**Kick-off: sidewalk delivery robot**

Our service company delivers meals and parcels on campuses and the streets round them, and crews lose hours walking the last few hundred metres. We need a sidewalk delivery robot: a small electric carrier with a lidded cargo space that drives itself under remote supervision. We'll build 50 a year in our own fabrication shop. Moulds of hardened steel are out at that number, and two fitters do all the assembly.

**Work**
- Carry 15 kg in at least 45 litres, at 6 km/h, for six hours on a charge.
- Turn round on a sidewalk 1.2 m wide.
- Climb a 1 in 6 ramp, and stay parked on it without power.
- Drive forward off a 150 mm kerb unharmed.
- Work in rain and road spray.
- See people and obstacles all round, and keep in touch over the mobile network.

**Size**
- At most 900 mm long, 650 mm wide and 900 mm high.
- At most 50 kg empty, so that two people can lift it into a van.

**Safety**
- If power fails at full speed on the level, it stops within 1 m.
- One person can push a dead robot off a crossing with 200 N or less.
- A stop button on the outside halts everything that moves.

**Cargo**
- The lid opens and shuts by itself, also on a slope or in wind, and never drops when power fails.
- A hand caught under its front edge feels no more than 75 N.
- Locked, it withstands a 250 N pull. Our staff can still open it when the battery is flat.

**Upkeep**
- Our depots have 42 V, 4 A chargers for 36 V lithium packs.
- A crew changes the battery with one hand tool, and cures a drive fault by changing a complete unit.

---

**What the sidewalk asks of each wheel**

I size the drive at the brief's limits: 50 kg plus 15 kg, or 638 N, which is 159 N a wheel. I choose 57-203 tyres, 310 mm across, so the wheel radius is 0.155 m.

- The 1 in 6 ramp pulls with 638 × 0.164 = 105 N, or 4.1 N m a wheel.
- 6 km/h is 103 rpm.
- Parked without power, the brakes must give more than 105 N in all. To let one person push, they must give less than 200 N.

**Steer the wheels, or skid them**

With a 430 mm wheelbase and track and 35° of steering, the outer front wheel runs on a circle of about 1.9 m. That fails on a 1.2 m sidewalk. Four fixed wheels driven by side turn on the spot, and the furthest corner of the lid sweeps a circle of 0.87 m. Skidding costs torque. At a friction of 0.8, each wheel needs 159 × 0.8 × 0.707 × 0.155 = 14 N m, which becomes the governing load.

**A motor that fits inside the hub**

A 65 x 25 mm stator gives 0.9 N m steadily and 2.7 N m at its 9 A peak. Driving the wheel directly, it would reach a fifth of what a turn needs. A stepped planetary set of 8.5 to 1, at 90% efficiency, makes that 6.9 and 20.7 N m. The ramp lies within the steady rating. The turn lies above it but under the peak, so it may last only seconds. At top speed the rotor turns at 91 rad/s, and 0.3 V s/rad asks for 27 V of the 36 V available.

The axle stands still and is hollow, so an eleven-core cable passes through its 8 mm bore and never twists. A 6203 and a 6200 bearing lie either side of the wheel's plane and share an 800 N kerb blow as about 450 and 350 N. A V-ring and a lip seal keep spray out.

A spring-applied brake works straight on the hub. Four of 5 N m give 20 / 0.155 = 129 N, between the two limits.

The hub shell and cover are turned from 6061, and the axle from 42CrMo4. The wheels are sand-cast A356 with turned seats: 200 a year suit a simple pattern, and the spokes would waste much of a solid billet.

**Rigid arms under a tapered body**

Sprung arms would soften kerbs, but the tyres would need room to rise, through arches in the cargo space or under a taller body. I keep the arms rigid and let the tyres do the cushioning. The body's lower sides slope at 45° and pass the tyres with 7 mm to spare.

Each milled 6061 arm runs 190 mm down a 30° slope from a cross tube to its axle. An 800 N blow acts 165 mm from the tube, so it turns the arm with 132 N m. An 8 mm dowel, 33 mm from the tube, takes 4.0 kN of that, or 79 MPa in shear. The arm can't creep round on its four M8 screws, and 8 mm side plates give the dowel its seat.

**One trough as frame and electrics box**

A welded tube frame would still need a sealed box inside it. A pan bent from 3 mm 5052 sheet is both. It is 250 mm wide, with 8 mm frames welded into its ends and a deck plate on top. Laser and press brake need no special tools for it.

The 36 V, 14 Ah pack holds 504 Wh, or 6.3 hours at an estimated mean of 80 W. It slides in behind the front cover onto a plug-in dock. In a 9 g stop its 3.2 kg pushes forward with 283 N, so two posts on the cover hold it on its contacts.

**Shells formed from sheet**

Steel injection moulds are ruled out. Laid-up glass fibre would take the fitters' hours on every shell. ASA sheet, vacuum-formed and trimmed by router, gives bowed ends and a weatherproof skin from simple tools. It asks for draft, 1.2° on the tub, and for joints that forgive scatter. The rim deck therefore lies on eight printed seats and is bonded in a 1.5 mm gap.

The cargo liner is a separate HDPE tub of about 55 litres. Two bent bearers carry it above the computer, modem and control board. It comes out for service, and two sealed screws inside keep customers from lifting it.

**A lid that neither falls nor bites**

Gas springs would leave closing to the customer, and the robot couldn't drive off until someone did it. A gearmotor at the hinge would need 15 N m inside the lid's thin rear edge. A screw actuator behind the cargo pushes a lever about 100 mm from the hinge. The lid, estimated at 3.9 kg, then asks for 3.9 × 9.81 × 0.39 / 0.10 = about 150 N of its 300 N. At 70° open the lever arm has shrunk to 68 mm, which still gives 20 N m.

The front edge lies 788 mm from the hinge. At 300 N of pull it presses with 300 × 100 / 788 = 38 N, plus 19 N of the lid's weight. For most of the way the controller reverses at 100 N of pull.

A load brake in the actuator holds the lid anywhere without power, and slips at 450 N. With a flat battery, a key on the rear wall pulls the latch open through a cable, and about 76 N at the front edge lifts the lid.

The latch is a 3 mm stainless claw turned by a servo. The striker bears straight above the claw's pin, so a pull on the lid doesn't turn the claw or load the servo.

**Eyes, leads and the stop**

Eight cameras look out near the tub's top, at the corners and both ends. Two lidars scan through slots in the end slopes. Cameras and lamp lenses sit in openings of bonded acrylic windows.

The stop button cuts the drive contactor, brake release, lid actuator and latch servo together. Leads rise through two grommets in the deck plate, and others run up clips on the tub wall. Each ends in a plug that fits no other job's socket.

**Building and mending it**

Weld the pan, then add tubes, side plates and arms. Each motor wheel is built on its own axle and clamped to its arm by four M8 screws. Electrics and deck plate follow. The lid, latch and actuator are built onto the rim deck on the bench, where every screw can be reached, and the whole top is lowered into fresh adhesive on the tub. Six bolts from below hold the body, so it can be unbolted even with a dead lid. Battery, front cover and liner go in last.

**The brief, line by line**

- Payload and volume: met at rest, 15 kg and about 55 litres. Under kerb shocks the bearers look too weak: as a simple beam, each 2 mm top bears 62 MPa at rest and 5 × 62 = 310 MPa at 800 N a wheel, where 5052-H32 yields at 193 MPa. They must be made thicker or ribbed, then tested.
- Speed: met at 36 V; to be tested as the pack runs down.
- Six hours: to be tested. 6.3 hours leaves little for an ageing pack: below 95% of its capacity it falls short, so a larger pack or a lower draw must be settled before release.
- Size: met with the lid shut, 794 x 554 x 784 mm, over hinges and hub caps.
- Mass: met at an estimated 40 kg; to be weighed.
- Turning: met, 0.87 m.
- Ramp: met. 4.1 N m is needed against 6.9, and 129 N of braking holds against 105.
- 150 mm kerb: missed. The arms are sized for 800 N a wheel, and even forward drops of 100 mm are to be tested. Higher kerbs must be taken at a ramp. This is the price of rigid arms, so before release they must give way to sprung ones, their travel to be worked out for a 150 mm drop at 65 kg and then tested. The body must rise to clear the tyres, within the 900 - 784 = 116 mm of height still free, which may cost mass and stability.
- Stop within 1 m: to be tested. At 65 kg the braking itself takes 0.70 m; the brakes' delay and the spin of rotors and wheels must fit into the rest.
- Pushing: 129 N for the brakes and some 11 N of rolling; gear drag is to be tested.
- Stop button: met; it cuts all six drives.
- Lid in wind and on slopes: driven both ways and held by its brake; to be tested. If power fails in still air it doesn't drop: it loads the brake with 150 N of the 450 N.
- Lid force: to be tested. It is 57 N at the middle of the front edge at the actuator's rated pull, but at its 400 N peak it would be 70 N there and about 74 N toward the corners, which leaves no margin. The controller therefore caps the actuator's current at 300 N of pull, which leaves 57 × 74 / 70 = about 60 N toward the corners. The claw's last pull is to be tested too, and the controller caps the servo's current at a value still to be set by that test. Whether the lid still shuts on cold, stiff seals is to be tested.
- 250 N on the locked lid: to be tested, chiefly the latch's bonded joints.
- Flat battery: provided for, by key and a 76 N lift. How hard the dead servo turns back under the key's pull is to be tested.
- Rain: to be tested. The liner's own seal is meant to be squeezed to 6 mm, but the soft liner may lift off it, so drains in tub and pan take what gets in. On its way it can drip on the computer, modem and control board, so the liner's flange must be stiffened or held down.
- All-round sight and mobile contact: fitted, to be tested on the street.
- Charging: met, through a socket in the rear panel, rated and fused at 5 A for the charger's 4 A.
- Battery change: met, four M4 screws and one key.
- Drive faults: met for the wheels. Each leaves with its motor, after its clamp, cable clip and plug. Changing a motor driver, inside the chassis, is to be tested. The fuse block and contactor bar its way to the rear panel, so a quick way out has to be worked out first.

Two more weak spots remain. Mud or snow can pack the 7 mm over the tyres, and the bonded rim deck must be cut free if it is damaged. Both stay open: the raised body must also leave room for mud, and the deck needs a joint that can be parted.

The model still has the rigid arms and the unraised body.

design.py (build123d, millimetres) builds the pieces and their assembly, and ends with product, the parts list, where each made piece names the folder of its shop programs. Its other words: bodies: what moves as one, the first standing still; joins: how the copies of a body hold; joints: a tree, each at 0 in the pose drawn; after: joints that move first; holds_by: the pair that keeps a setting, or hand, or load; stops: copies that meet at the end of a range; loops: pins that close a linkage; couples: gears, screws, belts and cables; rolls: how it runs on the floor; cables: drawn only; order: each copy with the way it comes from, and how far; show: about six seconds of the product at work; along: threaded on before the wire is fixed; carries: the load of its use; yearly: how many are made in a year; spec: the ratings, loads, sizes and flows of such a product; drives: what moves each axis; tools: tool points with their payload; unit: two parts of one bought reducer or screw; tolerances: datums, sizes and fits that matter, by piece. Part 1 of 4:

FILE: design.py
"""Four-wheeled sidewalk delivery robot: geared hub motors on a bent chassis, under a formed tub with a powered, latched lid.

The front looks toward -y; the robot's left is +x."""

import math
from functools import cache

from build123d import *


# Running gear
TYRE_D, TYRE_W, TREAD_DEPTH, TREAD_BLOCKS = 310, 57, 2, 36
WHEELBASE, TRACK = 430, 430
AXLE_Z = TYRE_D / 2
BEAD_D, RIM_D, RIM_INNER_W, RIM_W = 203, 218, 24, 32  # ETRTO 203 rim
WELL_D, WELL_W, RIM_BORE, LIP_BORE, WEB = 194, 9, 186, 199, 10
SPOKES, SPOKE_W, SPOKE_GAP, SPOKE_FORK, SPOKE_SPREAD = 5, 4.4, 5.6, 69, 35
SLIT_START, WHEEL_RING_D, WHEEL_PCD = 56, 96, 95
VALVE_L, VALVE_BEND, VALVE_REACH, VALVE_CAP_D = 18, 7, 24, 7.7  # bent outboard, where a pump has room; ISO 4570 8V1 at its tip
VALVE_D, VALVE_HOLE, VALVE_NUT_D, VALVE_NUT_H = 6, 6.5, 8.6, 3  # its foot goes through the rim to a nut in the well
VALVE_PAD_R, VALVE_PAD_W, VALVE_SEAL_D, VALVE_SEAL_T, VALVE_SEAL_GAP = 90, 14, 10, 1, 0.8  # its rubber washer is squeezed on the milled face of a pad
ARM_L, ARM_ANGLE, ARM_T, ARM_R, ARM_W, ARM_CHAMFER = 190, 30, 25, 34, 56, 1.5
ARM_BOSS_T, ARM_BOSS_L, ARM_NOSE, AXLE_PLAY = 44, 26, 5, 0.04  # the axle's seat
ARM_POCKET_L, ARM_POCKET_W, ARM_POCKET_DEPTH, ARM_POCKET_X = 104, 36, 19, -95
ARM_BOLTS = [(u, v) for u in (-19, 19) for v in (-12, 12)]  # about the cross tube
ARM_DOWEL_AT, ARM_DOWEL_D, ARM_DOWEL_L, DOWEL_PRESS, DOWEL_PLAY = 33, 8, 18, 0.01, 0.02  # m6, tight in the side plate: clocks the arm, and takes a kerb's blow
CLAMP_BOLTS = [(y, z) for y in (-18, 18) for z in (-11, -33)]
CLAMP_T, ARM_THREAD, CLAMP_THREAD, WASHER_T = 10, 16, 18, 1.6
TUBE_D, TUBE_BORE, TUBE_SEAT, TUBE_PLAY = 25, 19, 12, 0.1
PIVOT_Y = WHEELBASE / 2 - ARM_L * math.cos(math.radians(ARM_ANGLE))
PIVOT_Z = AXLE_Z + ARM_L * math.sin(math.radians(ARM_ANGLE))

# Chassis
PAN_W, PAN_FRONT, PAN_REAR, PAN_Z, PAN_TOP, PAN_T, PAN_FLANGE, PAN_R = 250, -302, 265, 212, 297, 3, 32, 4
FLOOR_Z, DECK_Z = PAN_Z + PAN_T, PAN_TOP + PAN_T
SIDE_L, SIDE_H, SIDE_T = 216, 78, 8
ARM_X = PAN_W / 2 + SIDE_T + ARM_T
FRAME_T, FRAME_OPEN_W, FRAME_OPEN_TOP, SILL = 8, 198, 282, 8
FRAME_EAR, FRAME_EAR_PLAY = 8, 0.2  # the frames' ears lie in notches of the pan, and shut the wedge between each flange's bend and the deck plate
COVER_Z, COVER_H, COVER_T = 249, 76, 5
GASKET_T, GASKET_GAP, COVER_SPACER_D = 3, 2, 8  # spacers hold the sponge gasket's squeeze to a third
COVER_SCREWS = [(x, z) for x in (-110.5, 110.5) for z in (-22, 22)]
KEY_AT, KEY_D = (0, 21), 16
CHARGE_AT, CHARGE_D = (-60, 12), 16
TUB_BOLT_X, TUB_BOLT_YS, STRIP_W, STRIP_T = 145, (-255, 0, 255), 22, 2
TUB_BOLTS = [(x, y) for y in TUB_BOLT_YS for x in (-TUB_BOLT_X, TUB_BOLT_X)]
FLANGE_SCREWS = [(x, y) for y in (-120, 120) for x in (-TUB_BOLT_X, TUB_BOLT_X)]  # hold the deck plate, by nuts under the pan's flanges
INLET_X, INLET_Y, INLET_D, INLET_DROP, INLET_REACH = 86, 82, 16, 12, 22  # the motors' sockets in the floor, and their angled plugs
MOTOR_CABLE_D, P_CLIP_Y, P_CLIP_REACH, P_CLIP_W, P_CLIP_T = 6, 183, 10, 10, 1
DRAINS, TUB_DRAIN, DRAIN_D = [(0, -255), (0, 10), (0, 245)], (0, 280), 10
HATCH, HATCH_Y = (100, 100), 10  # for a hand, under the cargo liner
GROMMETS, GROMMET_D = [(-72, 18), (72, 18)], 24
BEARER_W, BEARER_SPAN, BEARER_T, BEARER_FOOT, BEARER_YS = 50, 224, 2, 20, (-185, 0)

# Hub motor, along its axle from the arm's outer face
WHEEL_AT = TRACK / 2 - ARM_X
HUB_D, BARREL_D, HUB_FLANGE_D, HUB_FLANGE_T, HUB_END, CAP_D, CAP_T = 82, 92, 106, 17, 118, 35, 3
HUB_PILOT_D = 84  # only under the wheel, which passes freely over the coated hub
COVER_AT, SHELL_AT, SPIGOT_END, SHELL_BORE, COVER_PCD, COVER_BOLTS = 4, 12, 17, 77, 84.5, 6
ORING_AT, ORING_GROOVE_D, ORING_GROOVE_W = 14.3, 74.6, 2.15
MAIN_BEARING, OUTER_BEARING, ROTOR_BEARING = (17, 40, 12, 24.4), (10, 30, 9, 16.4), (12, 21, 5, 14.9)  # 6203, 6200, 6801
SEAL_AT, SEAL_D, SEAL_W, SEAL_LIP_D = 5, 30, 5, 16.6  # lip seal 17 x 30 x 5, its lip drawn free
MAIN_AT, COLLAR_AT, STATOR_AT, STATOR_END, ROTOR_AT, SUN_AT, CARRIER_AT, OUTER_AT = 10.5, 22.5, 38, 58, 61, 71, 91, 104
AXLE_END = OUTER_AT + OUTER_BEARING[2]
AXLE_D, AXLE_FLAT, AXLE_BORE, COLLAR_D, SPACER_D, CARRIER_AF = 16, 1.5, 8, 22, 14, 10.4
CARRIER_PLAY, CARRIER_BAND = 0.04, 0.01  # the planet carrier slides onto two ground flats, each held to plus or minus the band
CABLE_SLOT_W, CABLE_SLOT_AT, CABLE_SLOT_END, AXLE_BORE_END, STATOR_FLAT = 8, 28.4, 37, 33, 7.5
BRAKE_D, BRAKE_AT, BRAKE_END, BRAKE_SEAT, BRAKE_FLAT, BRAKE_ROOM = 75, 17.5, 35.5, 28, 9.5, 44  # keyed on the axle's collar, against the end of a flat
LINING_D, LINING_AT, LINING_T, COVER_BOSS_D, COVER_BOSS_AF = 68, 19, 2.5, 50, 46  # the brake's disc slides on four flats of the cover's boss
STATOR_D, STACK_AT, STACK_L, STATOR_TEETH, YOKE_D, STATOR_BORE = 65, 43, 25, 18, 43, 36
MAGNETS, MAGNET_BORE, BELL_BORE, BELL_D, BELL_AT, DISC_AT, DISC_T = 20, 66, 70, 75, 41, 73, 3
ROTOR_BOSS_D, ROTOR_VENTS, ROTOR_VENT_D, ROTOR_VENT_PCD = 28, 6, 10, 54
ROTOR_END, ROTOR_FLANGE_D, ROTOR_FLANGE_T, SUN_FLANGE_T, ROTOR_PCD, ROTOR_BOLTS = DISC_AT + DISC_T, 41, 2, 3.5, 35, 3
MODULE, SUN_TEETH, PLANET_TEETH, PINION_TEETH, RING_TEETH, GEAR_D, GEAR_W, PLANETS_AT = 0.8, 24, 33, 11, 68, 76, 8, 82.5
RING_KEYS, RING_KEY_AT, RING_KEY_L = 3, 94.5, 6  # set screws through the shell: they guide the ring gear's keyways as it goes in, are then tightened, and hold it when the hub is hot
KEYWAY_W, KEYWAY_FLARE, GEAR_PILOT_D, GEAR_END = 3.6, 1.5, 75.8, OUTER_AT + 0.5  # the ring turns freely on its pilot until the keyways have taken the screws; only then does its press begin
RATIO = PLANET_TEETH / SUN_TEETH * RING_TEETH / PINION_TEETH
HALL_D, HALL_BORE, HALL_SCREWS, HALL_THREAD, HALL_PLUG_AT, BOARD_T = 72, 24, [(0, -16), (0, 16)], 7, (-17.2, 0), 1.6
HALL_NOTCH_W, HALL_NOTCH_R = 14, 22  # the phase leads' way from the axle's slot to the coils
PRESS, GEAR_PRESS, BUSH_PRESS = 0.04, 0.09, 0.08  # oversize of the seats for the H7 bores of stator and brake, of the ring gear, and of the hinge bushes
JOURNAL_PLAY = 0.01  # g6: the standing inner rings slide on by hand, each against a shoulder; only the turning outer rings are pressed
SEAT_PRESS = 0.0007  # of an outer ring's diameter (N7, for bearings with C3 play): its aluminium seat stays tight to 80 C
PILOT_PLAY, END_FLOAT = 0.04, 0.2

# Body
CORNER_X, CORNER_Y, CORNER_R, BOW = 167, 250, 95, 33  # centres of the corners; how far the ends bow out beyond them
TUB_TOP, CREASE_Z, CREASE_R, FLOOR_R, SKIN = 702, 372, 15, 10, 3
DRAFT, RIM_DRAFT = 1.2, 3  # of the tub's walls in a hollow tool and the rim's skirt on a raised one
FLOOR_OPEN_W, FLOOR_OPEN_FRONT, FLOOR_OPEN_REAR = 210, -272, 256
MOUTH_DEPTH = 76  # so far down the wall's inside is routed to size, for the brackets, lamps and latch that seat on it
SCAN_SLOT_IN, SCAN_SLOT_W, SCAN_W, SCAN_LOW, SCAN_HIGH, SCAN_T = 30, 18, 35, 334, 365, 2
RIM_LOW, RIM_TOP, RIM_R, BOND = 690, 714, 12, 0.1
RIM_GAP = 1.5  # between the rim's skirt and the tub, filled with adhesive: it takes up the two shells' scatter
RIM_SEAT_W, RIM_SEAT_REACH, RIM_SEAT_DROP, RIM_SEAT_LIP, RIM_SEAT_PLAY = 25, 16, 9, 1.2, 0.4  # saddles on the tub's edge, on which the rim deck lies
RIM_SEAT_Y, RIM_SEAT_ANGLE = 120, 10  # two on each side and two on each bow
CARGO_W, CARGO_FRONT, CARGO_REAR, CARGO_R = 430, -305, 152, 45
CARGO_STEP, CARGO_STEP_Z = 3, 697  # a step round the liner's wall stiffens its mouth
CARGO_Z, CARGO_T, CARGO_FLANGE, CARGO_DRAFT = 385, 2.5, 12, 3
CARGO_Y = (CARGO_FRONT + CARGO_REAR) / 2
CARGO_SEAL_W, CARGO_SEAL_H, CARGO_LIFT = 9.5, 9.5, 6  # the seal under the liner's flange, and the gap that it is squeezed to, which may stray by 2.2
CARGO_TOP = RIM_TOP + CARGO_LIFT
GRIP_L, GRIP_W, GRIP_T, GRIP_Z = 100, 16, 12, 580  # the ledges by which the liner is lifted
LID_LOW, LID_EDGE, LID_CROWN, LID_OVERHANG, LID_DRAFT = 712, 740, 42, 6, 3
LID_TAIL = (69, 5, 50)  # how much later its rear corners begin, how much more it bows, and how much tighter they are
LINER_Z, LINER_LOW, LID_SEAL_W, LID_SEAL_H, SEAL_IN, SEAL_REAR = 726, 718, 15, 16, 10, 195
BAND_LOW, BAND_H, BAND_END, BAND_T, REAR_WINDOW_ANGLE = 636, 53, 231, 3, 29
CAMERA_Z, CAMERA_NOSE_D, CAMERA_PORT_D, CAMERA_PITCH, BRACKET_W, BRACKET_DEPTH = 662, 24, 25, 28, 36, 16
CAMERA_RING_D, CAMERA_RING_T = 36, 2  # the raised ring round the lens in each corner of the band
NOSE_TOP, GLASS_D, GLASS_T, CLIP_DROP, CLIP_TAPE = 4.5, 20, 1, 165, 0.8
FRONT_CAMERA, FRONT_LAMP = 6.5, 13.5  # degrees round the bow
REAR_CAMERA, REAR_LAMP = 11.5, 4.7
LAMP_Z, LENS_L, LENS_H = 667, 70, 14
LAMP_L, LAMP_H, LAMP_DEPTH, LAMP_SCREW_X, LAMP_PLUG_X = 80, 20, 6.5, 35, 10
LED_XS, LED_PORT_D, LAMP_BOSS_PORT_D, PORT_PLAY = (-20, 0, 20), 18, 7, 0.5  # the holder's cups and screw bosses stand in holes of the wall
CUP_THROAT_D, CUP_MOUTH_D, CUP_TOP, LAMP_BOSS_TOP = 6.5, 15.5, -0.8, -1.3
LAMP_SCREWS = [(-LAMP_SCREW_X, 0), (LAMP_SCREW_X, 0)]
PLATE_Z, PLATE_L, PLATE_H, PLATE_T, PLATE_ANGLE = 413, 150, 34, 2, -13
STOP_Z, STOP_ANGLE, STOP_D = 610, 17, 22  # the stop button on the rear wall's right, the lid's release lock on its left
BEZEL_D, BEZEL_T, BEZEL_NECK_D, BEZEL_NECK_L = 60, 2, 32, 4

# Lid drive and latch
HINGE_Y, HINGE_Z = 404, 704  # under the edge of the lid's tail, so that no gap narrows as the lid opens
HINGE_X, LEAF_W, LEAF_L, LEAF_T, KNUCKLE_D, LEAF_SCREWS = 62, 21, 76, 8, 12, (-68, -50)
PIN_D, PIN_GRIP, PIN_HEAD_D, BUSH_D, BUSH_L, BUSH_FLANGE = 6, 44, 9, 8, 16, 1
HINGE_PIN_L = 35  # shut in by the blind bores of both leaves, whose screws lie under the locked lid
LID_OPEN, LEVER_Y, LEVER_Z, FOOT_Y, FOOT_Z, LUG_W = 70, 304, 680, 300, 440, 20
LEVER_L, LEVER_SCREWS, STEEL_T = 44, [(x, y) for x in (-8, 8) for y in (-13, 13)], 3
HANGER_W, HANGER_T, HANGER_R, HANGER_X, HANGER_FLANGE, HANGER_JOGGLE = 70, 3, 4, 31, 55, (170, 190)
HANGER_SCREWS = [(44, -25), (44, 25)]
STRUT_W, STRUT_PAD_H, STRUT_PAD_T, STRUT_R, STRUT_FLOAT, STRUT_PLAY = 120, 50, 11, 9, 4, 0.3
RIB, RIB_WALL, RIB_FRONT, RIB_REAR, RIB_SCREW_YS = 20, 3, -280, 274, (-268, 236, 264)
LEVER_SLOT_W, LEVER_SLOT_L, LEVER_SLOT_Y, BACKING_T, COAMING_T, SLOT_SEAL_W, SLOT_SEAL_H = 54, 84, 315, 6, 5, 12, 10  # the slot clears the actuator's rod to the very end of its stroke
ACTUATOR_L, ACTUATOR_SPARE = math.hypot(LEVER_Y - FOOT_Y, LEVER_Z - FOOT_Z), 6  # stroke left over with the lid shut: it pulls the lid onto its buffers
LATCH_Y, LATCH_Z, LATCH_OPEN = -332, 670, 60
LATCH_W, LATCH_REAR, LATCH_LOW, LATCH_GAP, LATCH_WALL, SERVO_SEAT, SERVO_THREAD = 72, 16, -42, 30, 8, 17, 7.5
CLAW_T, CLAW_REACH, CLAW_DRAW, CLAW_PIN_D, CLAW_PIN_L, HORN_PCD = 3, 28.4, 8, 5, 24, 14
RELEASE_EYE, RELEASE_EYE_D, RELEASE_STOP_Y, BOWDEN_D = (-11.3, 22), 2.5, -26, 4  # the release wire's hole in the claw, and its sheath's stop in the housing
STRIKER_W, STRIKER_T, STRIKER_SCREWS, STRIKER_SLOT, STRIKER_EYE = 22, 3, [(-5, -12), (5, -12)], (30, 12), (11, 14)
STRIKER_FOOT = 18  # points ahead, clear of the cargo liner's flange
SERVO_L, SERVO_W, SERVO_OFFSET = 40, 20, 10  # standard servo case
SERVO_HOLES = [(y, z - SERVO_OFFSET) for y in (-5, 5) for z in (-24.5, 24.5)]
REED_AT, LID_BUFFERS, LID_BUFFER_D = (-70, -338), [(-27, -342), (27, -342)], 16
MAGNET_OFFSET = 10  # along the reed: the lid's magnet comes down over one blade, so that its field runs through the contact

# Electrics: (length in x, length in y, height), place, and the screw holes underneath
BATTERY, BATTERY_Y, BATTERY_Z = (190, 168, 54), -184, FLOOR_Z + SILL
HANDLE_W, HANDLE_REACH, HANDLE_T, HANDLE_Z = 88, 28, 8, 20
RUNNER_L, RUNNER_W, RUNNER_X = 186, 12, 55
DOCK, DOCK_AT, DOCK_HOLES, DOCK_NOSE, DOCK_NOSE_Z = (70, 28, 30), (0, -84), [(-26, 0), (26, 0)], (40, 12, 14), 22  # the pack plugs in as it slides home
CONTACT_XS, CONTACT_D, CONTACT_L = (-13.5, -4.5, 4.5, 13.5), 4, 20  # plus and minus of the drive, and of the charger; half of each stands out of the dock's nose
CAGE_L, CAGE_T, CAGE_FOOT, CAGE_PLAY, PAD_T = 140, 2, 18, 2.7, 3
PACK_STOP_X, PACK_STOP_D, BUFFER_D, BUFFER_T, BUFFER_SQUEEZE = 82, 20, 16, 6, 1  # two posts on the front cover clamp the pack against the cage's stops
PACK_STOP_L = BATTERY_Y - BATTERY[1] / 2 - PAN_FRONT + GASKET_GAP - BUFFER_T + BUFFER_SQUEEZE
PACK_STOPS = [(side * PACK_STOP_X, BATTERY_Z + BATTERY[2] / 2 - COVER_Z) for side in (-1, 1)]
CAGE_SCREWS = [(x, BATTERY_Y + 14 + y) for x in (-110, 110) for y in (-50, 50)]
DRIVER, DRIVERS_AT, DRIVER_HOLES = (92, 80, 22), [(58, 138), (-58, 138)], [(x, y) for x in (-38, 38) for y in (-32, 32)]
FUSES, FUSES_AT, FUSES_HOLES = (70, 64, 22), (-56, 220), [(-27, 0), (27, 0)]  # just behind the rear panel
CONTACTOR, CONTACTOR_AT, CONTACTOR_HOLES = (32, 56, 30), (34, 218), [(0, -20), (0, 20)]
COMPUTER, COMPUTER_AT, COMPUTER_HOLES = (100, 87, 22), (-48, -103), [(x, y) for x in (-43, 43) for y in (-48, 48)]
MODEM, MODEM_AT, MODEM_HOLES = (74, 83, 25), (58, -103), [(0, -46), (0, 46)]
CONVERTER, CONVERTER_AT, CONVERTER_HOLES = (60, 74, 26), (68, 110), [(0, -42), (0, 42)]
LIDAR, LIDARS_AT, LIDAR_HOLES = (56, 56, 38), [(0, -240), (0, 221)], [(x, y) for x in (-33, 33) for y in (-21, 21)]
CONTROL_L, CONTROL_W, CONTROL_AT, STANDOFF_L = 120, 90, (-38, 115), 12
CONTROL_HOLES = [(x, y) for x in (-55, 0, 55) for y in (-40, 40)]
CONTROL_Z = PAN_TOP + STANDOFF_L
CONTROL_PLUGS = {"servo": (-42, -39), "lid switch": (-28, -39), "computer": (-14, -39), "coil": (12, -39), "left CAN": (41, -39), "right CAN": (26, -39),
                 "lamp 1": (-54, -7), "lamp 2": (-54, 7), "lamp 3": (-40, 39), "lamp 4": (-26, 39), "actuator": (30, 39), "supply": (53, 14), "stop": (53, -1), "brakes": (53, -18)}
SOCKET_H, LIDAR_SOCKET_Z, PANEL_DEPTH, STOP_DEPTH, LOCK_DEPTH = 5, 14, 22, 45, 50
DRIVER_SOCKETS = {"front motor": (0, -30), "rear motor": (0, 30), "supply": (-28, 26), "CAN": (-28, -6)}
DOCK_SOCKETS = {"out": (-22, 0), "charge": (22, 0)}
FUSE_SOCKETS = {"battery": (-8, -8), "key": (-26, -22), "to contactor": (10, -22), "from contactor": (10, 8), "left": (26, -22), "right": (-26, -6), "converter": (26, -6),
                "pack charge": (-8, -22), "charge": (26, 22)}
CONTACTOR_SOCKETS = {"in": (4, -22), "out": (4, 8), "coil": (4, -8)}
COMPUTER_SOCKETS = {**{f"front {k}": (-40 + 16 * k, -36) for k in range(5)}, **{f"rear {k}": (-40 + 16 * k, 36) for k in range(6)}, "supply": (42, 12), "modem": (42, -12)}
MODEM_SOCKETS = {"computer": (-26, -12), "supply": (26, 30), "antenna 1": (-24, 30), "antenna 2": (-8, 30), "antenna 3": (8, 30)}
CONVERTER_SOCKETS = {"in": (4, -22), "controller": (-4, 19), "computer": (-18, -22), "modem": (20, -22)}
ANTENNAS_AT, GNSS_AT = [(-170, 240), (170, 240)], (110, 205)

LOW = (Align.CENTER, Align.CENTER, Align.MIN)
HIGH = (Align.CENTER, Align.CENTER, Align.MAX)
CLEAR = {2.5: 2.7, 3: 3.4, 4: 4.5, 5: 5.5, 6: 6.6, 8: 9}
PITCH = {2.5: 0.45, 3: 0.5, 4: 0.7, 5: 0.8, 6: 1, 8: 1.25}
CLINCH = {4: (7.9, 2, 5.4), 5: (8.7, 2, 6.4), 6: (11, 4, 8.7)}  # body, its height, shank
SUNK_HOLE_D, SUNK_HEAD_D = 5, 9  # for an M4 countersunk screw
SEAL_RING_T = 1  # the steel ring of a bonded seal


def sin(degrees):
    return math.sin(math.radians(degrees))


def cos(degrees):
    return math.cos(math.radians(degrees))


def tan(degrees):
    return math.tan(math.radians(degrees))


def polar(radius, degrees):
    return radius * cos(degrees), radius * sin(degrees)


def ring_of(diameter, count, start=0):
    return [polar(diameter / 2, start + 360 * k / count) for k in range(count)]


def outline(points, chamfered=False):
    """A face through corners (u, v) or (u, v, size): the size rounds the corner, or chamfers it."""
    corners, runs = [Vector(*p[:2]) for p in points], []
    for k, corner in enumerate(corners):
        size = points[k][2] if len(points[k]) > 2 else 0
        back, on = (corners[k - 1] - corner).normalized(), (corners[(k + 1) % len(corners)] - corner).normalized()
        half = back.get_angle(on) / 2
        leg = size if chamfered or not size else size / tan(half)
        middle = corner + (back + on).normalized() * (size / sin(half) - size) if size and not chamfered else None
        runs.append((corner + back * leg, middle, corner + on * leg))
    edges = []
    for (start, middle, end), following in zip(runs, runs[1:] + runs[:1]):
        if middle is not None:
            edges.append(Edge.make_three_point_arc(start, middle, end))
        edges += [Edge.make_line(a, b) for a, b in [(start, end)] * (middle is None) + [(end, following[0])] if (b - a).length > 1e-6]
    face = Face(Wire(edges))
    return face if face.normal_at().Z > 0 else -face


def beside(points, distance):
    """The line that runs at a distance to the left of a line with rounded corners."""
    corners, shifted = [Vector(*p[:2]) for p in points], []
    ways = [(b - a).normalized() for a, b in zip(corners, corners[1:])]
    for point, corner, before, after in zip(points, corners, ways[:1] + ways, ways + ways[-1:]):
        mitre = (before + after) / (1 + before.dot(after))
        place = (corner.X - mitre.Y * distance, corner.Y + mitre.X * distance)
        shifted.append((*place, point[2] - distance * math.copysign(1, before.cross(after).Z)) if len(point) > 2 else place)
    return shifted


def sheet_section(points, thickness):
    """The section of a sheet that lies to the left of a line."""
    return outline([*points, *beside(points, thickness)[::-1]])


def half_section(points):
    """The section of a turned piece from corners (diameter, z) or (diameter, z, chamfer)."""
    return Plane.XZ * outline([(p[0] / 2, *p[1:]) for p in points], chamfered=True)


def bow_radius():
    return (CORNER_X**2 + BOW**2) / (2 * BOW) + CORNER_R


def bow_angle(bow=BOW, x=CORNER_X):
    return 2 * math.degrees(math.atan(bow / x))


HALF_W = CORNER_X + CORNER_R
BOW_Y = CORNER_Y + BOW + CORNER_R - bow_radius()
CORNER_ANGLE = 90 - bow_angle()


def plan_end(out, way, longer=0, deeper=0, tighter=0):
    """The three arcs of one end of the body's plan, offset outward; way is 1 at the rear and -1 at the front."""
    bow, x, y, r = BOW + deeper, CORNER_X + tighter, CORNER_Y + longer, CORNER_R - tighter + out
    corner = [(x + u, y + v) for u, v in (polar(r, (90 - bow_angle(bow, x)) * k / 2) for k in range(3))]
    points = [*corner, (0, y + bow + r), *[(-u, v) for u, v in corner[::-1]]]
    return [Edge.make_three_point_arc(*[(way * u, way * v) for u, v in points[k:k + 3]]) for k in (0, 2, 4)]


def plan(out=0, tail=()):
    """The body's plan: straight sides, round corners and bowed ends. The lid's tail is longer and squarer."""
    rear, front = plan_end(out, 1, *tail), plan_end(out, -1)
    return Face(Wire([Edge.make_line(front[-1] @ 1, rear[0] @ 0), *rear, Edge.make_line(rear[-1] @ 1, front[0] @ 0), *front]))


def cargo_plan(out=0):
    x, y = CARGO_W / 2 + out, (CARGO_REAR - CARGO_FRONT) / 2 + out
    return outline([(u, v, CARGO_R + out) for u, v in ((x, -y), (x, y), (-x, y), (-x, -y))])


def round_about(section, face):
    """Sweeps a section, drawn as (offset outward, z), round the edge of a plan."""
    path = face.outer_wire()
    start = path @ 0
    across = (path % 0).cross(Vector(0, 0, 1))
    across *= math.copysign(1, across.dot(start))
    return Solid.sweep(Plane(start, x_dir=across, z_dir=across.cross(Vector(0, 0, 1))) * section, path)


def wall_at(z):
    """How far the tub's outside lies out from its plan at a height."""
    return -(TUB_TOP - max(z, CREASE_Z)) * tan(DRAFT) - max(CREASE_Z - z, 0)


def liner_at(z):
    """How far the cargo liner's outside lies out from the deck's opening at a height."""
    return -3 - (CARGO_TOP - z) * tan(CARGO_DRAFT) - CARGO_STEP * (z < CARGO_STEP_Z)


def on_wall(centre, radius, heading, z):
    """A place on the tub's outside: z points out of the wall, y up."""
    u, v = polar(radius + wall_at(z), heading)
    return Plane((centre[0] + u, centre[1] + v, z), x_dir=(-sin(heading), cos(heading), 0), z_dir=(*polar(cos(DRAFT), heading), -sin(DRAFT))).location


def on_bow(way, angle, z):
    return on_wall((0, way * BOW_Y), bow_radius(), way * (90 - angle), z)


def corner_heading(side, way):
    return way * (90 - side * (90 - CORNER_ANGLE / 2))


def upright(place, out):
    """The same place with its z level, at an offset from the plan: for what stands upright on the drafted wall."""
    plane = Plane(place)
    level = Vector(plane.z_dir.X, plane.z_dir.Y, 0).normalized()
    return Plane(plane.origin + level * (out - wall_at(plane.origin.Z)), x_dir=plane.x_dir, z_dir=level).location


CORNERS = [(1, -1), (-1, -1), (-1, 1), (1, 1)]  # front left, front right, rear right, rear left
BOW_CAMERAS = [on_bow(way, side * (FRONT_CAMERA if way < 0 else REAR_CAMERA), CAMERA_Z) for side, way in CORNERS]
CORNER_CAMERAS = [on_wall((side * CORNER_X, way * CORNER_Y), CORNER_R, corner_heading(side, way), CAMERA_Z) for side, way in CORNERS]
CAMERAS = BOW_CAMERAS + CORNER_CAMERAS
LAMPS = [on_bow(way, side * (FRONT_LAMP if way < 0 else REAR_LAMP), LAMP_Z) for side, way in CORNERS]
STRUT = on_bow(1, 0, FOOT_Z)
BEZELS = [on_bow(1, side * STOP_ANGLE, STOP_Z) for side in (-1, 1)]
RIM_SEATS = [upright(place, 0) for side, way in CORNERS for place in (on_wall((0, way * RIM_SEAT_Y), HALF_W, 90 - 90 * side, TUB_TOP), on_bow(way, side * RIM_SEAT_ANGLE, TUB_TOP))]
BAND_IN = wall_at(BAND_LOW + BAND_H) + 0.02
LEAF_X = (LEAF_W + 2 * BUSH_FLANGE) / 2

# Sections of the formed shells as (offset from the plan, z, corner radius), along their outsides, about each one's own origin
TUB_LINE = [(-88, DECK_Z - TUB_TOP), (wall_at(DECK_Z), DECK_Z - TUB_TOP, FLOOR_R), (wall_at(CREASE_Z), CREASE_Z - TUB_TOP, CREASE_R), (0, 0)]
RIM_LINE = [(SKIN + RIM_GAP + (TUB_TOP - RIM_LOW) * tan(RIM_DRAFT), 0), (SKIN + RIM_GAP - RIM_R * tan(RIM_DRAFT), RIM_TOP - RIM_LOW, RIM_R), (-20, RIM_TOP - RIM_LOW)]
LID_LINE = [(LID_OVERHANG, 0), (LID_OVERHANG - (LID_EDGE - LID_LOW) * tan(LID_DRAFT), LID_EDGE - LID_LOW, 8), (-6, LID_EDGE - LID_LOW + 2.4)]
LINER_OUT = LID_OVERHANG - SKIN - BOND - (LINER_LOW - LID_LOW) * tan(LID_DRAFT)
LINER_H = LINER_Z + SKIN - LINER_LOW
LINER_LINE = [(LINER_OUT, 0), (LINER_OUT - LINER_H * tan(LID_DRAFT), LINER_H, 6), (-20, LINER_H)]
CARGO_WALL = [(CARGO_Z, 20), (CARGO_STEP_Z - CARGO_STEP, 3), (CARGO_STEP_Z, 3 + CARGO_T), (CARGO_TOP, 3)]
CARGO_LINE = [(-45, CARGO_Z - CARGO_TOP), *[(liner_at(z), z - CARGO_TOP, radius) for z, radius in CARGO_WALL], (CARGO_FLANGE, 0)]


# ---------------------------------------------------------------- chassis

def arm_place(side, way):
    """On the arm's outer face at the axle: z points outboard, x down the arm."""
    return Plane((side * ARM_X, way * WHEELBASE / 2, AXLE_Z), x_dir=(0, way * cos(ARM_ANGLE), -sin(ARM_ANGLE)), z_dir=(side, 0, 0)).location


def hub_place(side, way):
    return Plane((side * ARM_X, way * WHEELBASE / 2, AXLE_Z), x_dir=(0, 0, -1), z_dir=(side, 0, 0)).location


ARMS = [arm_place(*corner) for corner in CORNERS]
HUBS = [hub_place(*corner) for corner in CORNERS]
INLETS = [(side * INLET_X, way * INLET_Y) for side, way in CORNERS]
P_CLIP_SCREWS = [(side * (INLET_X - P_CLIP_REACH), way * P_CLIP_Y) for side, way in CORNERS]
SIDE_DOWELS = [(way * (PIVOT_Y + ARM_DOWEL_AT * cos(ARM_ANGLE)), -ARM_DOWEL_AT * sin(ARM_ANGLE)) for way in (-1, 1)]
SIDE_BOLTS = [(way * (PIVOT_Y + u * cos(ARM_ANGLE) + v * sin(ARM_ANGLE)), v * cos(ARM_ANGLE) - u * sin(ARM_ANGLE)) for way in (-1, 1) for u, v in ARM_BOLTS]


def spread(places, holes):
    return [(x + u, y + v) for x, y in places for u, v in holes]


FLOOR_SCREWS = spread(DRIVERS_AT, DRIVER_HOLES) + spread([DOCK_AT], DOCK_HOLES) + spread([FUSES_AT], FUSES_HOLES) + spread([CONTACTOR_AT], CONTACTOR_HOLES) + CAGE_SCREWS
DECK_SCREWS = spread([COMPUTER_AT], COMPUTER_HOLES) + spread([MODEM_AT], MODEM_HOLES) + spread([CONVERTER_AT], CONVERTER_HOLES) + spread(LIDARS_AT, LIDAR_HOLES)
STANDOFFS = spread([CONTROL_AT], CONTROL_HOLES)


def make_chassis_pan():
    x, high = PAN_W / 2, PAN_TOP - PAN_Z - PAN_T
    line = [(-x - PAN_FLANGE, high), (-x, high, PAN_R), (-x, 0, PAN_R + PAN_T), (x, 0, PAN_R + PAN_T), (x, high, PAN_R), (x + PAN_FLANGE, high)]
    with BuildPart() as pan:
        extrude(Plane.XZ.offset(-PAN_REAR) * sheet_section(line, PAN_T), PAN_REAR - PAN_FRONT)
        with BuildSketch():
            with Locations(FLOOR_SCREWS):
                Circle(CLEAR[4] / 2)
            with Locations(INLETS):
                Circle(INLET_D / 2 + 0.1)
            with Locations(P_CLIP_SCREWS):
                Circle(4 / 2)
            with Locations(DRAINS):
                Circle(DRAIN_D / 2)
        extrude(amount=PAN_T, mode=Mode.SUBTRACT)
        with BuildSketch(Plane.XY.offset(high)):
            with Locations(TUB_BOLTS):
                Circle(CLEAR[6] / 2)
            with Locations(FLANGE_SCREWS):
                Circle(CLINCH[4][2] / 2)
        extrude(amount=PAN_T, mode=Mode.SUBTRACT)
        with BuildSketch(Plane.YZ.shift_origin((0, 0, PIVOT_Z - PAN_Z))):
            with Locations((-PIVOT_Y, 0), (PIVOT_Y, 0)):
                Circle(TUBE_D / 2 + 0.5)
            with Locations(SIDE_BOLTS):
                Circle(CLEAR[8] / 2)
        extrude(amount=x, both=True, mode=Mode.SUBTRACT)
        with Locations([(0, y, PAN_TOP - PAN_Z) for y in (PAN_FRONT, PAN_REAR)]):  # notches for the frames' ears
            notch = FRAME_EAR + FRAME_EAR_PLAY
            Box(2 * (x - PAN_T + notch), 2 * FRAME_T, 2 * notch, mode=Mode.SUBTRACT)
    return pan.part


def frame_opening():
    return Pos(0, (BATTERY_Z + FRAME_OPEN_TOP) / 2 - COVER_Z) * RectangleRounded(FRAME_OPEN_W, FRAME_OPEN_TOP - BATTERY_Z, 2, mode=Mode.PRIVATE)


def make_end_frame():
    """Closed all round: the cover's gasket bears on its sill."""
    x, low, top = PAN_W / 2 - PAN_T, FLOOR_Z - COVER_Z, PAN_TOP - COVER_Z
    half = [(x, low, PAN_R + 1), (x, top - FRAME_EAR), (x + FRAME_EAR, top - FRAME_EAR, 1), (x + FRAME_EAR, top)]
    with BuildPart() as frame:
        with BuildSketch():
            add(outline(half + [(-p[0], *p[1:]) for p in half[::-1]]))
            add(frame_opening(), mode=Mode.SUBTRACT)
        extrude(amount=FRAME_T)
        with Locations(COVER_SCREWS):
            Hole(4 / 2)
    return frame.part


def end_cover(holes):
    with BuildPart() as cover:
        with BuildSketch():
            RectangleRounded(PAN_W, COVER_H, 3)
            with Locations(COVER_SCREWS):
                Circle(CLEAR[4] / 2, mode=Mode.SUBTRACT)
            for at, diameter in holes:
                with Locations(at):
                    Circle(diameter / 2, mode=Mode.SUBTRACT)
        extrude(amount=COVER_T)
    return cover.part


def make_front_cover():
    return end_cover([(KEY_AT, KEY_D + 0.2)])


def make_rear_panel():
    return end_cover([(CHARGE_AT, CHARGE_D + 0.2)])


def make_cover_gasket():
    with BuildPart() as gasket:
        with BuildSketch():
            RectangleRounded(PAN_W, COVER_H, 3)
            add(frame_opening(), mode=Mode.SUBTRACT)
            with Locations(COVER_SCREWS):
                Circle(COVER_SPACER_D / 2, mode=Mode.SUBTRACT)
        extrude(amount=GASKET_T)
    return gasket.part


def make_deck_plate():
    with BuildPart() as deck:
        with BuildSketch():
            with Locations((0, (PAN_FRONT + PAN_REAR) / 2)):
                RectangleRounded(PAN_W + 2 * PAN_FLANGE, PAN_REAR - PAN_FRONT, 3)
            with Locations((0, HATCH_Y)):
                RectangleRounded(*HATCH, 15, mode=Mode.SUBTRACT)
            for places, diameter in ((TUB_BOLTS, CLEAR[6]), (DECK_SCREWS, 3), (STANDOFFS, 4.2), (GROMMETS, GROMMET_D)):
                with Locations(places):
                    Circle(diameter / 2, mode=Mode.SUBTRACT)
        extrude(amount=PAN_T)
        with Locations([(*at, PAN_T) for at in FLANGE_SCREWS]):
            CounterSinkHole(SUNK_HOLE_D / 2, SUNK_HEAD_D / 2, counter_sink_angle=90)
    return deck.part


def make_side_plate():
    with BuildPart() as plate:
        with BuildSketch():
            with Locations((0, PAN_Z + SIDE_H / 2 - PIVOT_Z)):
                RectangleRounded(SIDE_L, SIDE_H, 5)
            with Locations((-PIVOT_Y, 0), (PIVOT_Y, 0)):
                Circle((TUBE_D + TUBE_PLAY) / 2, mode=Mode.SUBTRACT)
            with Locations(SIDE_BOLTS):
                Circle(CLEAR[8] / 2, mode=Mode.SUBTRACT)
            with Locations(SIDE_DOWELS):
                Circle(ARM_DOWEL_D / 2, mode=Mode.SUBTRACT)
        extrude(amount=SIDE_T)
        chamfer(plate.edges().group_by(Axis.Z)[0].filter_by(GeomType.CIRCLE).filter_by(lambda e: e.radius > TUBE_D / 2), 0.5)
    return plate.part


TUBE_L = PAN_W + 2 * (SIDE_T + TUBE_SEAT) - 0.4


def make_cross_tube():
    with BuildPart() as tube:
        revolve(half_section([(TUBE_BORE, -TUBE_L / 2), (TUBE_D, -TUBE_L / 2, 1), (TUBE_D, TUBE_L / 2, 1), (TUBE_BORE, TUBE_L / 2)]), Axis.Z)
    return tube.part


def arm_outline():
    with BuildSketch() as sketch:
        with BuildLine():
            head = CenterArc((-ARM_L, 0), ARM_R, 88, 184)
            Polyline(head @ 1, (-ARM_BOSS_L, -ARM_W / 2), (ARM_NOSE, -ARM_W / 2), (ARM_NOSE, ARM_W / 2), (-ARM_BOSS_L, ARM_W / 2), head @ 0)
        make_face()
        fillet(sketch.vertices().group_by(Axis.X)[-1], 3)
    return sketch.sketch


DOWEL_DRILL, DOWEL_DEPTH = ARM_DOWEL_D - 0.2, ARM_DOWEL_L - SIDE_T + 0.5


def make_wheel_arm():
    with BuildPart() as arm:
        extrude(arm_outline(), ARM_BOSS_T, dir=(0, 0, -1))
        chamfer(arm.edges().group_by(Axis.Z)[-1], ARM_CHAMFER)
        with Locations((-ARM_BOSS_L, 0, -ARM_T)):
            Box(2 * ARM_L, 3 * ARM_R, ARM_T, align=(Align.MAX, Align.CENTER, Align.MAX), mode=Mode.SUBTRACT)
        with BuildSketch():  # the axle's seat
            with Locations((ARM_NOSE, 0)):
                SlotCenterToCenter(2 * ARM_NOSE, AXLE_D + AXLE_PLAY)
        extrude(amount=-ARM_BOSS_T, mode=Mode.SUBTRACT)
        inner = Plane.XY.offset(-ARM_T)
        with BuildSketch(inner):
            with Locations((ARM_POCKET_X, 0)):
                SlotOverall(ARM_POCKET_L, ARM_POCKET_W)
        extrude(amount=ARM_POCKET_DEPTH, mode=Mode.SUBTRACT)
        with Locations(Pos(-ARM_L, 0, -ARM_T) * Rot(180, 0, 0)):
            seat = TUBE_D + TUBE_PLAY
            add(Solid.revolve(half_section([(0, 0), (seat + 1, 0), (seat, -0.5), (seat, -TUBE_SEAT), (0, -TUBE_SEAT)]), 360, Axis.Z), mode=Mode.SUBTRACT)
            with Locations(ARM_BOLTS):
                add(blind_thread(8, ARM_THREAD), mode=Mode.SUBTRACT)
            with Locations((ARM_DOWEL_AT, 0)):
                reamed, drilled = ARM_DOWEL_D + DOWEL_PLAY, DOWEL_DEPTH + 1
                room = [(0, 0), (reamed, 0), (reamed, -DOWEL_DEPTH), (DOWEL_DRILL, -DOWEL_DEPTH), (DOWEL_DRILL, -drilled), (0, -drilled - DOWEL_DRILL / 2 / tan(70))]
                add(Solid.revolve(half_section(room), 360, Axis.Z), mode=Mode.SUBTRACT)
        with Locations(Plane.YZ.offset(ARM_NOSE)):
            with Locations(CLAMP_BOLTS):
                add(blind_thread(8, CLAMP_THREAD), mode=Mode.SUBTRACT)
    return arm.part


def tap_drill(d):
    return {2.5: 2.05, 3: 2.5, 4: 3.3, 5: 4.2, 6: 5, 8: 6.8}[d]


def drill_depth(d, thread):
    return thread + 3 * PITCH[d]


@cache
def blind_thread(d, thread):
    """The room of a blind tapped hole, down from z = 0: thread, drilled run-out and point."""
    core, depth = tap_drill(d), drill_depth(d, thread)
    return Solid.revolve(half_section([(0, 0), (d, 0), (d, -thread), (core, -thread), (core, -depth), (0, -depth - core / 2 / tan(59))]), 360, Axis.Z)


def make_clamp_plate():
    with BuildPart() as plate:
        with BuildSketch():
            with Locations((0, -ARM_BOSS_T / 2)):
                RectangleRounded(ARM_W, ARM_BOSS_T - 1, 3)
            with Locations(CLAMP_BOLTS):
                Circle(CLEAR[8] / 2, mode=Mode.SUBTRACT)
        extrude(amount=CLAMP_T)
    return plate.part


def make_battery_cage():
    x, high, rear = BATTERY[0] / 2 + CAGE_PLAY + CAGE_T, SILL + BATTERY[2] + CAGE_PLAY, BATTERY[1] / 2
    inner = x - CAGE_T
    line = [(-x - CAGE_FOOT, 0), (-inner, 0, 2 * CAGE_T), (-inner, high, CAGE_T), (inner, high, CAGE_T), (inner, 0, 2 * CAGE_T), (x + CAGE_FOOT, 0)]
    with BuildPart() as cage:
        extrude(Plane.XZ.offset(CAGE_T - rear + 2) * sheet_section(line, CAGE_T), CAGE_L)
        for side in (-1, 1):  # stops behind the pack
            stop = [(rear - 6, high), (rear, high, CAGE_T), (rear, high - 22)]
            extrude(Plane.YZ.offset(side * 60) * sheet_section(stop, CAGE_T), 15, both=True)
        with Locations([(u, v - BATTERY_Y) for u, v in CAGE_SCREWS]):
            Hole(CLINCH[4][2] / 2, CAGE_T)
    return cage.part


def make_battery_runner():
    """The pack slides in on two of them, level with the sill and clear of any water on the floor."""
    with BuildPart() as runner:
        Box(RUNNER_W, RUNNER_L, SILL, align=LOW)
    return runner.part


def battery_stop_line():
    return [(PACK_STOP_D, 0, 0.3), (PACK_STOP_D, PACK_STOP_L, 1)]


def make_battery_stop():
    """Leads the pack's blow at a kerb into the front cover, close to its screws: the pack stays on its contacts."""
    with BuildPart() as stop:
        revolve(half_section([(0, 0), *battery_stop_line(), (0, PACK_STOP_L)]), Axis.Z)
    return stop.part


def make_cargo_bearer():
    x, high, foot = BEARER_SPAN / 2, CARGO_Z - DECK_Z - SKIN - BEARER_T, BEARER_SPAN / 2 + BEARER_FOOT
    line = [(-foot, 0), (-x, 0, 2 * BEARER_T), (-x, high, BEARER_T), (x, high, BEARER_T), (x, 0, 2 * BEARER_T), (foot, 0)]
    with BuildPart() as bearer:
        extrude(Plane.XZ * sheet_section(line, BEARER_T), BEARER_W / 2, both=True)
        Hole(CLINCH[5][2] / 2)
    return bearer.part


def make_nut_strip():
    """Spreads the bolts' grip over the tub's floor."""
    with BuildPart() as strip:
        with BuildSketch():
            SlotCenterToCenter(TUB_BOLT_YS[-1] - TUB_BOLT_YS[0], STRIP_W, rotation=90)
            with Locations([(0, y) for y in TUB_BOLT_YS]):
                Circle(CLINCH[6][2] / 2, mode=Mode.SUBTRACT)
        extrude(amount=STRIP_T)
    return strip.part


# ---------------------------------------------------------------- hub motor and wheel

def seat_of(bearing):
    return round(bearing[1] * (1 - SEAT_PRESS), 3)


def axle_line():
    main, rotor, outer = (b[0] - JOURNAL_PLAY for b in (MAIN_BEARING, ROTOR_BEARING, OUTER_BEARING))
    return [(AXLE_D, -ARM_BOSS_T, 1), (AXLE_D, 0), (main, 0, 0.3), (main, COLLAR_AT), (COLLAR_D + PRESS, COLLAR_AT, 0.3), (COLLAR_D + PRESS, STATOR_AT, 0.3),
            (MAIN_BEARING[0] + PRESS, STATOR_AT), (MAIN_BEARING[0] + PRESS, STATOR_END, 0.5), (SPACER_D, STATOR_END), (SPACER_D, ROTOR_AT), (rotor, ROTOR_AT),
            (rotor, OUTER_AT, 0.3), (outer, OUTER_AT), (outer, AXLE_END, 0.5)]


def cable_slot(more=0):
    with BuildSketch(Plane.YZ) as slot:
        with Locations((0, (CABLE_SLOT_AT + CABLE_SLOT_END) / 2)):
            SlotOverall(CABLE_SLOT_END - CABLE_SLOT_AT + 2 * more, CABLE_SLOT_W + 2 * more, rotation=90)
    return slot.sketch


def make_axle():
    bore = [(0, AXLE_END), (0, AXLE_BORE_END + AXLE_BORE / 2 / tan(70)), (AXLE_BORE, AXLE_BORE_END), (AXLE_BORE, -ARM_BOSS_T, 0.5)]
    with BuildPart() as axle:
        revolve(half_section(axle_line() + bore), Axis.Z)
        with Locations((AXLE_D / 2 - AXLE_FLAT, 0, 0)):  # the clamp's flat
            Box(AXLE_D, AXLE_D, ARM_BOSS_T, align=(Align.MIN, Align.CENTER, Align.MAX), mode=Mode.SUBTRACT)
        with Locations([(side * (CARRIER_AF + 4) / 2, 0, CARRIER_AT) for side in (-1, 1)]):  # flats that hold the planet carrier
            Box(4, AXLE_D, OUTER_AT - CARRIER_AT, align=LOW, mode=Mode.SUBTRACT)
        with Locations((STATOR_FLAT, 0, STATOR_AT)):  # the flat that keys the stator
            Box(4, AXLE_D, STATOR_END - STATOR_AT, align=(Align.MIN, Align.CENTER, Align.MIN), mode=Mode.SUBTRACT)
        with Locations((-BRAKE_FLAT, 0, COLLAR_AT)):  # the flat that keys the brake
            Box(4, COLLAR_D, BRAKE_SEAT - COLLAR_AT, align=(Align.MAX, Align.CENTER, Align.MIN), mode=Mode.SUBTRACT)
        extrude(cable_slot(), COLLAR_D, mode=Mode.SUBTRACT)
    return axle.part


def make_slot_grommet():
    with BuildPart() as grommet:
        extrude(Pos(AXLE_BORE / 2 + 0.5, 0, 0) * (cable_slot(0.1) - cable_slot(-0.8)), (COLLAR_D - AXLE_BORE) / 2 - 0.5)
    return grommet.part


def make_axle_bush():
    """Squeezed between the axle's bore and the cable."""
    bore = MOTOR_CABLE_D - 0.3
    with BuildPart() as sleeve:
        revolve(half_section([(bore, -2), (11, -2, 0.5), (11, 0), (AXLE_BORE + 0.3, 0), (AXLE_BORE + 0.3, 12, 0.5), (bore, 12)]), Axis.Z)
    return sleeve.part


def make_v_ring():
    """Stretched on the axle, with its lip on the cover's face: it keeps spray and grit from the lip seal, whose track lies in grease."""
    with BuildPart() as ring:
        revolve(half_section([(16.7, 0), (22, 0), (22, 2), (19.4, 2.4), (23.4, COVER_AT - 0.4), (22.8, COVER_AT + 0.3), (16.7, 2.9)]), Axis.Z)
    return ring.part


def make_brake_body():
    """Springs clamp the disc between its plates; its coil frees it. Its hollow back leaves room for the leads."""
    clear, lining_end, hub = COVER_BOSS_D + 2, LINING_AT + LINING_T, COLLAR_AT + 0.5
    room = [(LINING_D + 1, lining_end + BOND), (LINING_D + 1, LINING_AT - BOND), (clear, LINING_AT - BOND)]
    with BuildPart() as brake:
        revolve(half_section([(clear, BRAKE_AT), (BRAKE_D, BRAKE_AT), (BRAKE_D, BRAKE_END, 0.5), (BRAKE_ROOM, BRAKE_END), (BRAKE_ROOM, BRAKE_SEAT), (0, BRAKE_SEAT), (0, hub), (clear, hub),
                              (clear, lining_end + BOND), *room]), Axis.Z)
        with BuildSketch():
            Circle(COLLAR_D / 2)
            split(bisect_by=Plane.YZ.offset(-BRAKE_FLAT - PILOT_PLAY), keep=Keep.TOP)
        extrude(amount=BRAKE_END, mode=Mode.SUBTRACT)
    return brake.part


def make_brake_disc():
    with BuildPart() as lining:
        with BuildSketch(Plane.XY.offset(LINING_AT)):
            Circle(LINING_D / 2)
            RectangleRounded(COVER_BOSS_AF + 0.1, COVER_BOSS_AF + 0.1, 12, mode=Mode.SUBTRACT)
        extrude(amount=LINING_T)
    return lining.part

SPACER_BORE, SPACER_L = 12.1, CARRIER_AT - SUN_AT - END_FLOAT


def make_axle_spacer():
    with BuildPart() as spacer:
        revolve(half_section([(SPACER_BORE, 0), (SPACER_D, 0), (SPACER_D, SPACER_L, 0.2), (SPACER_BORE, SPACER_L)]), Axis.Z)
    return spacer.part


ROTOR_SCREWS = ring_of(ROTOR_PCD, ROTOR_BOLTS, 180 / ROTOR_VENTS)  # through hub and bell into the sun's flange


def rotor_bell_lines():
    return [(BELL_D, BELL_AT, 0.3), (BELL_D, ROTOR_END, 0.5)], [(ROTOR_BOSS_D, ROTOR_END), (ROTOR_BOSS_D, DISC_AT, 0.4), (BELL_BORE, DISC_AT), (BELL_BORE, BELL_AT, 0.3)]


def make_rotor_bell():
    outside, bore = rotor_bell_lines()
    with BuildPart() as bell:
        revolve(half_section(outside + bore), Axis.Z)
        with Locations((0, 0, ROTOR_END)):
            with PolarLocations(ROTOR_VENT_PCD / 2, ROTOR_VENTS):
                Hole(ROTOR_VENT_D / 2, DISC_T)
            with Locations(ROTOR_SCREWS):
                Hole(CLEAR[3] / 2, DISC_T)
    return bell.part


def rotor_hub_lines():
    start, end, seat, pilot = ROTOR_AT - 1, ROTOR_END - END_FLOAT, seat_of(ROTOR_BEARING), ROTOR_BOSS_D - PILOT_PLAY
    flange = DISC_AT - ROTOR_FLANGE_T
    outside = [(ROTOR_BOSS_D, start, 0.5), (ROTOR_BOSS_D, flange), (ROTOR_FLANGE_D, flange), (ROTOR_FLANGE_D, DISC_AT), (pilot, DISC_AT), (pilot, end, 0.5)]
    return outside, [(seat, end, 0.5), (seat, ROTOR_AT), (19, ROTOR_AT), (19, start)]


def make_rotor_hub():
    outside, bore = rotor_hub_lines()
    with BuildPart() as hub:
        revolve(half_section(outside + bore), Axis.Z)
        with Locations(ROTOR_SCREWS):
            Hole(CLEAR[3] / 2, ROTOR_END)
    return hub.part


RING_KEY_PLACES = [Rot(0, 0, 360 * k / RING_KEYS) * Pos(HUB_D / 2, 0, RING_KEY_AT) * Rot(0, 90, 0) for k in range(RING_KEYS)]
FLANGE_AT = WHEEL_AT - WEB / 2
WHEEL_THREAD, COVER_THREAD, HUB_LIP_D = 11.5, 9.5, 26.5


def hub_shell_lines():
    seat = seat_of(OUTER_BEARING)
    outside = [(BARREL_D, SHELL_AT, 0.5), (BARREL_D, FLANGE_AT - HUB_FLANGE_T), (HUB_FLANGE_D, FLANGE_AT - HUB_FLANGE_T, 2), (HUB_FLANGE_D, FLANGE_AT, 0.5),
               (HUB_PILOT_D, FLANGE_AT), (HUB_PILOT_D, FLANGE_AT + WEB, 0.7), (HUB_D, FLANGE_AT + WEB), (HUB_D, HUB_END, 3)]
    bore = [(CAP_D, HUB_END, 0.3), (CAP_D, HUB_END - CAP_T), (HUB_LIP_D, HUB_END - CAP_T), (HUB_LIP_D, AXLE_END + END_FLOAT), (seat, AXLE_END + END_FLOAT), (seat, GEAR_END, 0.5),
            (GEAR_D - GEAR_PRESS, GEAR_END), (GEAR_D - GEAR_PRESS, CARRIER_AT - 0.5, 0.3), (SHELL_BORE, CARRIER_AT - 0.5), (SHELL_BORE, SHELL_AT, 0.8)]
    return outside, bore


def make_hub_shell():
    outside, bore = hub_shell_lines()
    with BuildPart() as shell:
        revolve(half_section(outside + bore), Axis.Z)
        with Locations((0, 0, FLANGE_AT)):
            with PolarLocations(WHEEL_PCD / 2, SPOKES):
                add(blind_thread(5, WHEEL_THREAD), mode=Mode.SUBTRACT)
        with Locations(Pos(0, 0, SHELL_AT) * Rot(180, 0, 0)):
            with PolarLocations(COVER_PCD / 2, COVER_BOLTS):
                add(blind_thread(3, COVER_THREAD), mode=Mode.SUBTRACT)
        with Locations(RING_KEY_PLACES):
            Hole(3 / 2, RING_KEY_L)
    return shell.part


SPIGOT_D = SHELL_BORE - PILOT_PLAY


def motor_cover_lines():
    seat = seat_of(MAIN_BEARING)
    outside = [(BARREL_D, COVER_AT, 0.5), (BARREL_D, SHELL_AT, 0.5), (SPIGOT_D, SHELL_AT), (SPIGOT_D, SPIGOT_END, 0.5), (COVER_BOSS_D, SPIGOT_END), (COVER_BOSS_D, COLLAR_AT, 0.5)]
    return outside, [(seat, COLLAR_AT, 0.5), (seat, MAIN_AT), (SEAL_D, MAIN_AT, 0.4), (SEAL_D, SEAL_AT), (19, SEAL_AT), (19, COVER_AT)]


def make_motor_cover():
    outside, bore = motor_cover_lines()
    with BuildPart() as cover:
        revolve(half_section(outside + bore), Axis.Z)
        with BuildSketch(Plane.XY.offset(ORING_AT)):
            Circle(SHELL_BORE / 2)
            Circle(ORING_GROOVE_D / 2, mode=Mode.SUBTRACT)
        extrude(amount=ORING_GROOVE_W / 2, both=True, mode=Mode.SUBTRACT)
        with BuildSketch(Plane.XY.offset(BRAKE_AT)):  # the flats for the brake's disc
            Circle(COVER_BOSS_D / 2 + 1)
            Rectangle(COVER_BOSS_AF, COVER_BOSS_AF, mode=Mode.SUBTRACT)
        extrude(amount=COLLAR_AT - BRAKE_AT, mode=Mode.SUBTRACT)
        with PolarLocations(COVER_PCD / 2, COVER_BOLTS):
            Hole(CLEAR[3] / 2, COLLAR_AT)
    return cover.part


def hub_cap_line():
    return [(CAP_D - BOND, 0, 0.3), (CAP_D - BOND, CAP_T + 1, 0.8)]


def make_hub_cap():
    with BuildPart() as cap:
        revolve(half_section([(0, 0), *hub_cap_line(), (0, CAP_T + 1)]), Axis.Z)
    return cap.part


WHEEL_BORE = HUB_PILOT_D + 0.06
VALVE_ANGLE = 180 / SPOKES


def wheel_lines():
    """One side of the wheel's section: the rim's bed from its middle outward, and its face from the lip down to the hub."""
    bed = [(WELL_D, WELL_W / 2), (BEAD_D, WELL_W / 2), (BEAD_D, RIM_INNER_W / 2), (RIM_D, RIM_INNER_W / 2), (RIM_D, RIM_W / 2, 1)]
    return bed, [(LIP_BORE, RIM_W / 2), (RIM_BORE, WEB / 2), (WHEEL_BORE, WEB / 2, 0.5)]


@cache
def wheel_windows():
    """The opening between two pairs of spokes, and the forked slit within a pair."""
    reach, inner = RIM_BORE / 2 - 1, SPOKE_GAP / 2
    slit = [(SLIT_START, inner), (SPOKE_FORK, inner), (SPOKE_FORK + 40 * cos(SPOKE_SPREAD), inner + 40 * sin(SPOKE_SPREAD))]
    flank = beside([(30, inner), *slit[1:]], SPOKE_W)
    with BuildSketch() as fork:
        add(outline([(*slit[0], inner - 0.05), (*slit[1], 6), slit[2], *[(slit[2][0], -slit[2][1]), (SPOKE_FORK, -inner, 6), (SLIT_START, -inner, inner - 0.05)]]))
        Circle(reach, mode=Mode.INTERSECT)
        fillet(fork.vertices().filter_by(lambda v: math.hypot(v.X, v.Y) > reach - 0.01), inner)
    mirrored = [Vector(u, -v).rotate(Axis.Z, 360 / SPOKES) for u, v in flank[::-1]]
    with BuildSketch() as opening:
        add(outline([flank[0], (*flank[1], 6), flank[2], polar(140, VALVE_ANGLE), (mirrored[0].X, mirrored[0].Y), (mirrored[1].X, mirrored[1].Y, 6), (mirrored[2].X, mirrored[2].Y)]))
        Circle(reach, mode=Mode.INTERSECT)
        Circle(WHEEL_RING_D / 2, mode=Mode.SUBTRACT)
        fillet(opening.vertices().filter_by(lambda v: not WHEEL_RING_D / 2 + 0.01 < math.hypot(v.X, v.Y) < reach - 0.01), 7)
    return opening.face(), fork.face()


def valve_pad(stock=0):
    """Stands out from the rim into a spoke window, with stock on its face as cast."""
    half = [(RIM_BORE / 2 + 1, VALVE_PAD_W / 2 + 6), (VALVE_PAD_R, VALVE_PAD_W / 2), *[(VALVE_PAD_R - stock, VALVE_PAD_W / 2 - stock / 2)] * bool(stock)]
    return outline(half + [(u, -v) for u, v in half[::-1]]).rotate(Axis.Z, VALVE_ANGLE)


def make_wheel():
    bed, face = wheel_lines()
    with BuildPart() as wheel:
        revolve(half_section(bed + face + [(p[0], -p[1], *p[2:]) for p in (bed + face)[::-1]]), Axis.Z)
        with BuildSketch():
            with PolarLocations(0, SPOKES):
                add(list(wheel_windows()))
            with PolarLocations(WHEEL_PCD / 2, SPOKES):
                Circle(CLEAR[5] / 2)
        extrude(amount=WEB, both=True, mode=Mode.SUBTRACT)
        extrude(valve_pad(), WEB / 2, both=True)
        with Locations(Rot(0, 0, VALVE_ANGLE) * Pos(WELL_D / 2, 0, 0) * Rot(0, 90, 0)):
            Hole(VALVE_HOLE / 2, 8)
    return wheel.part
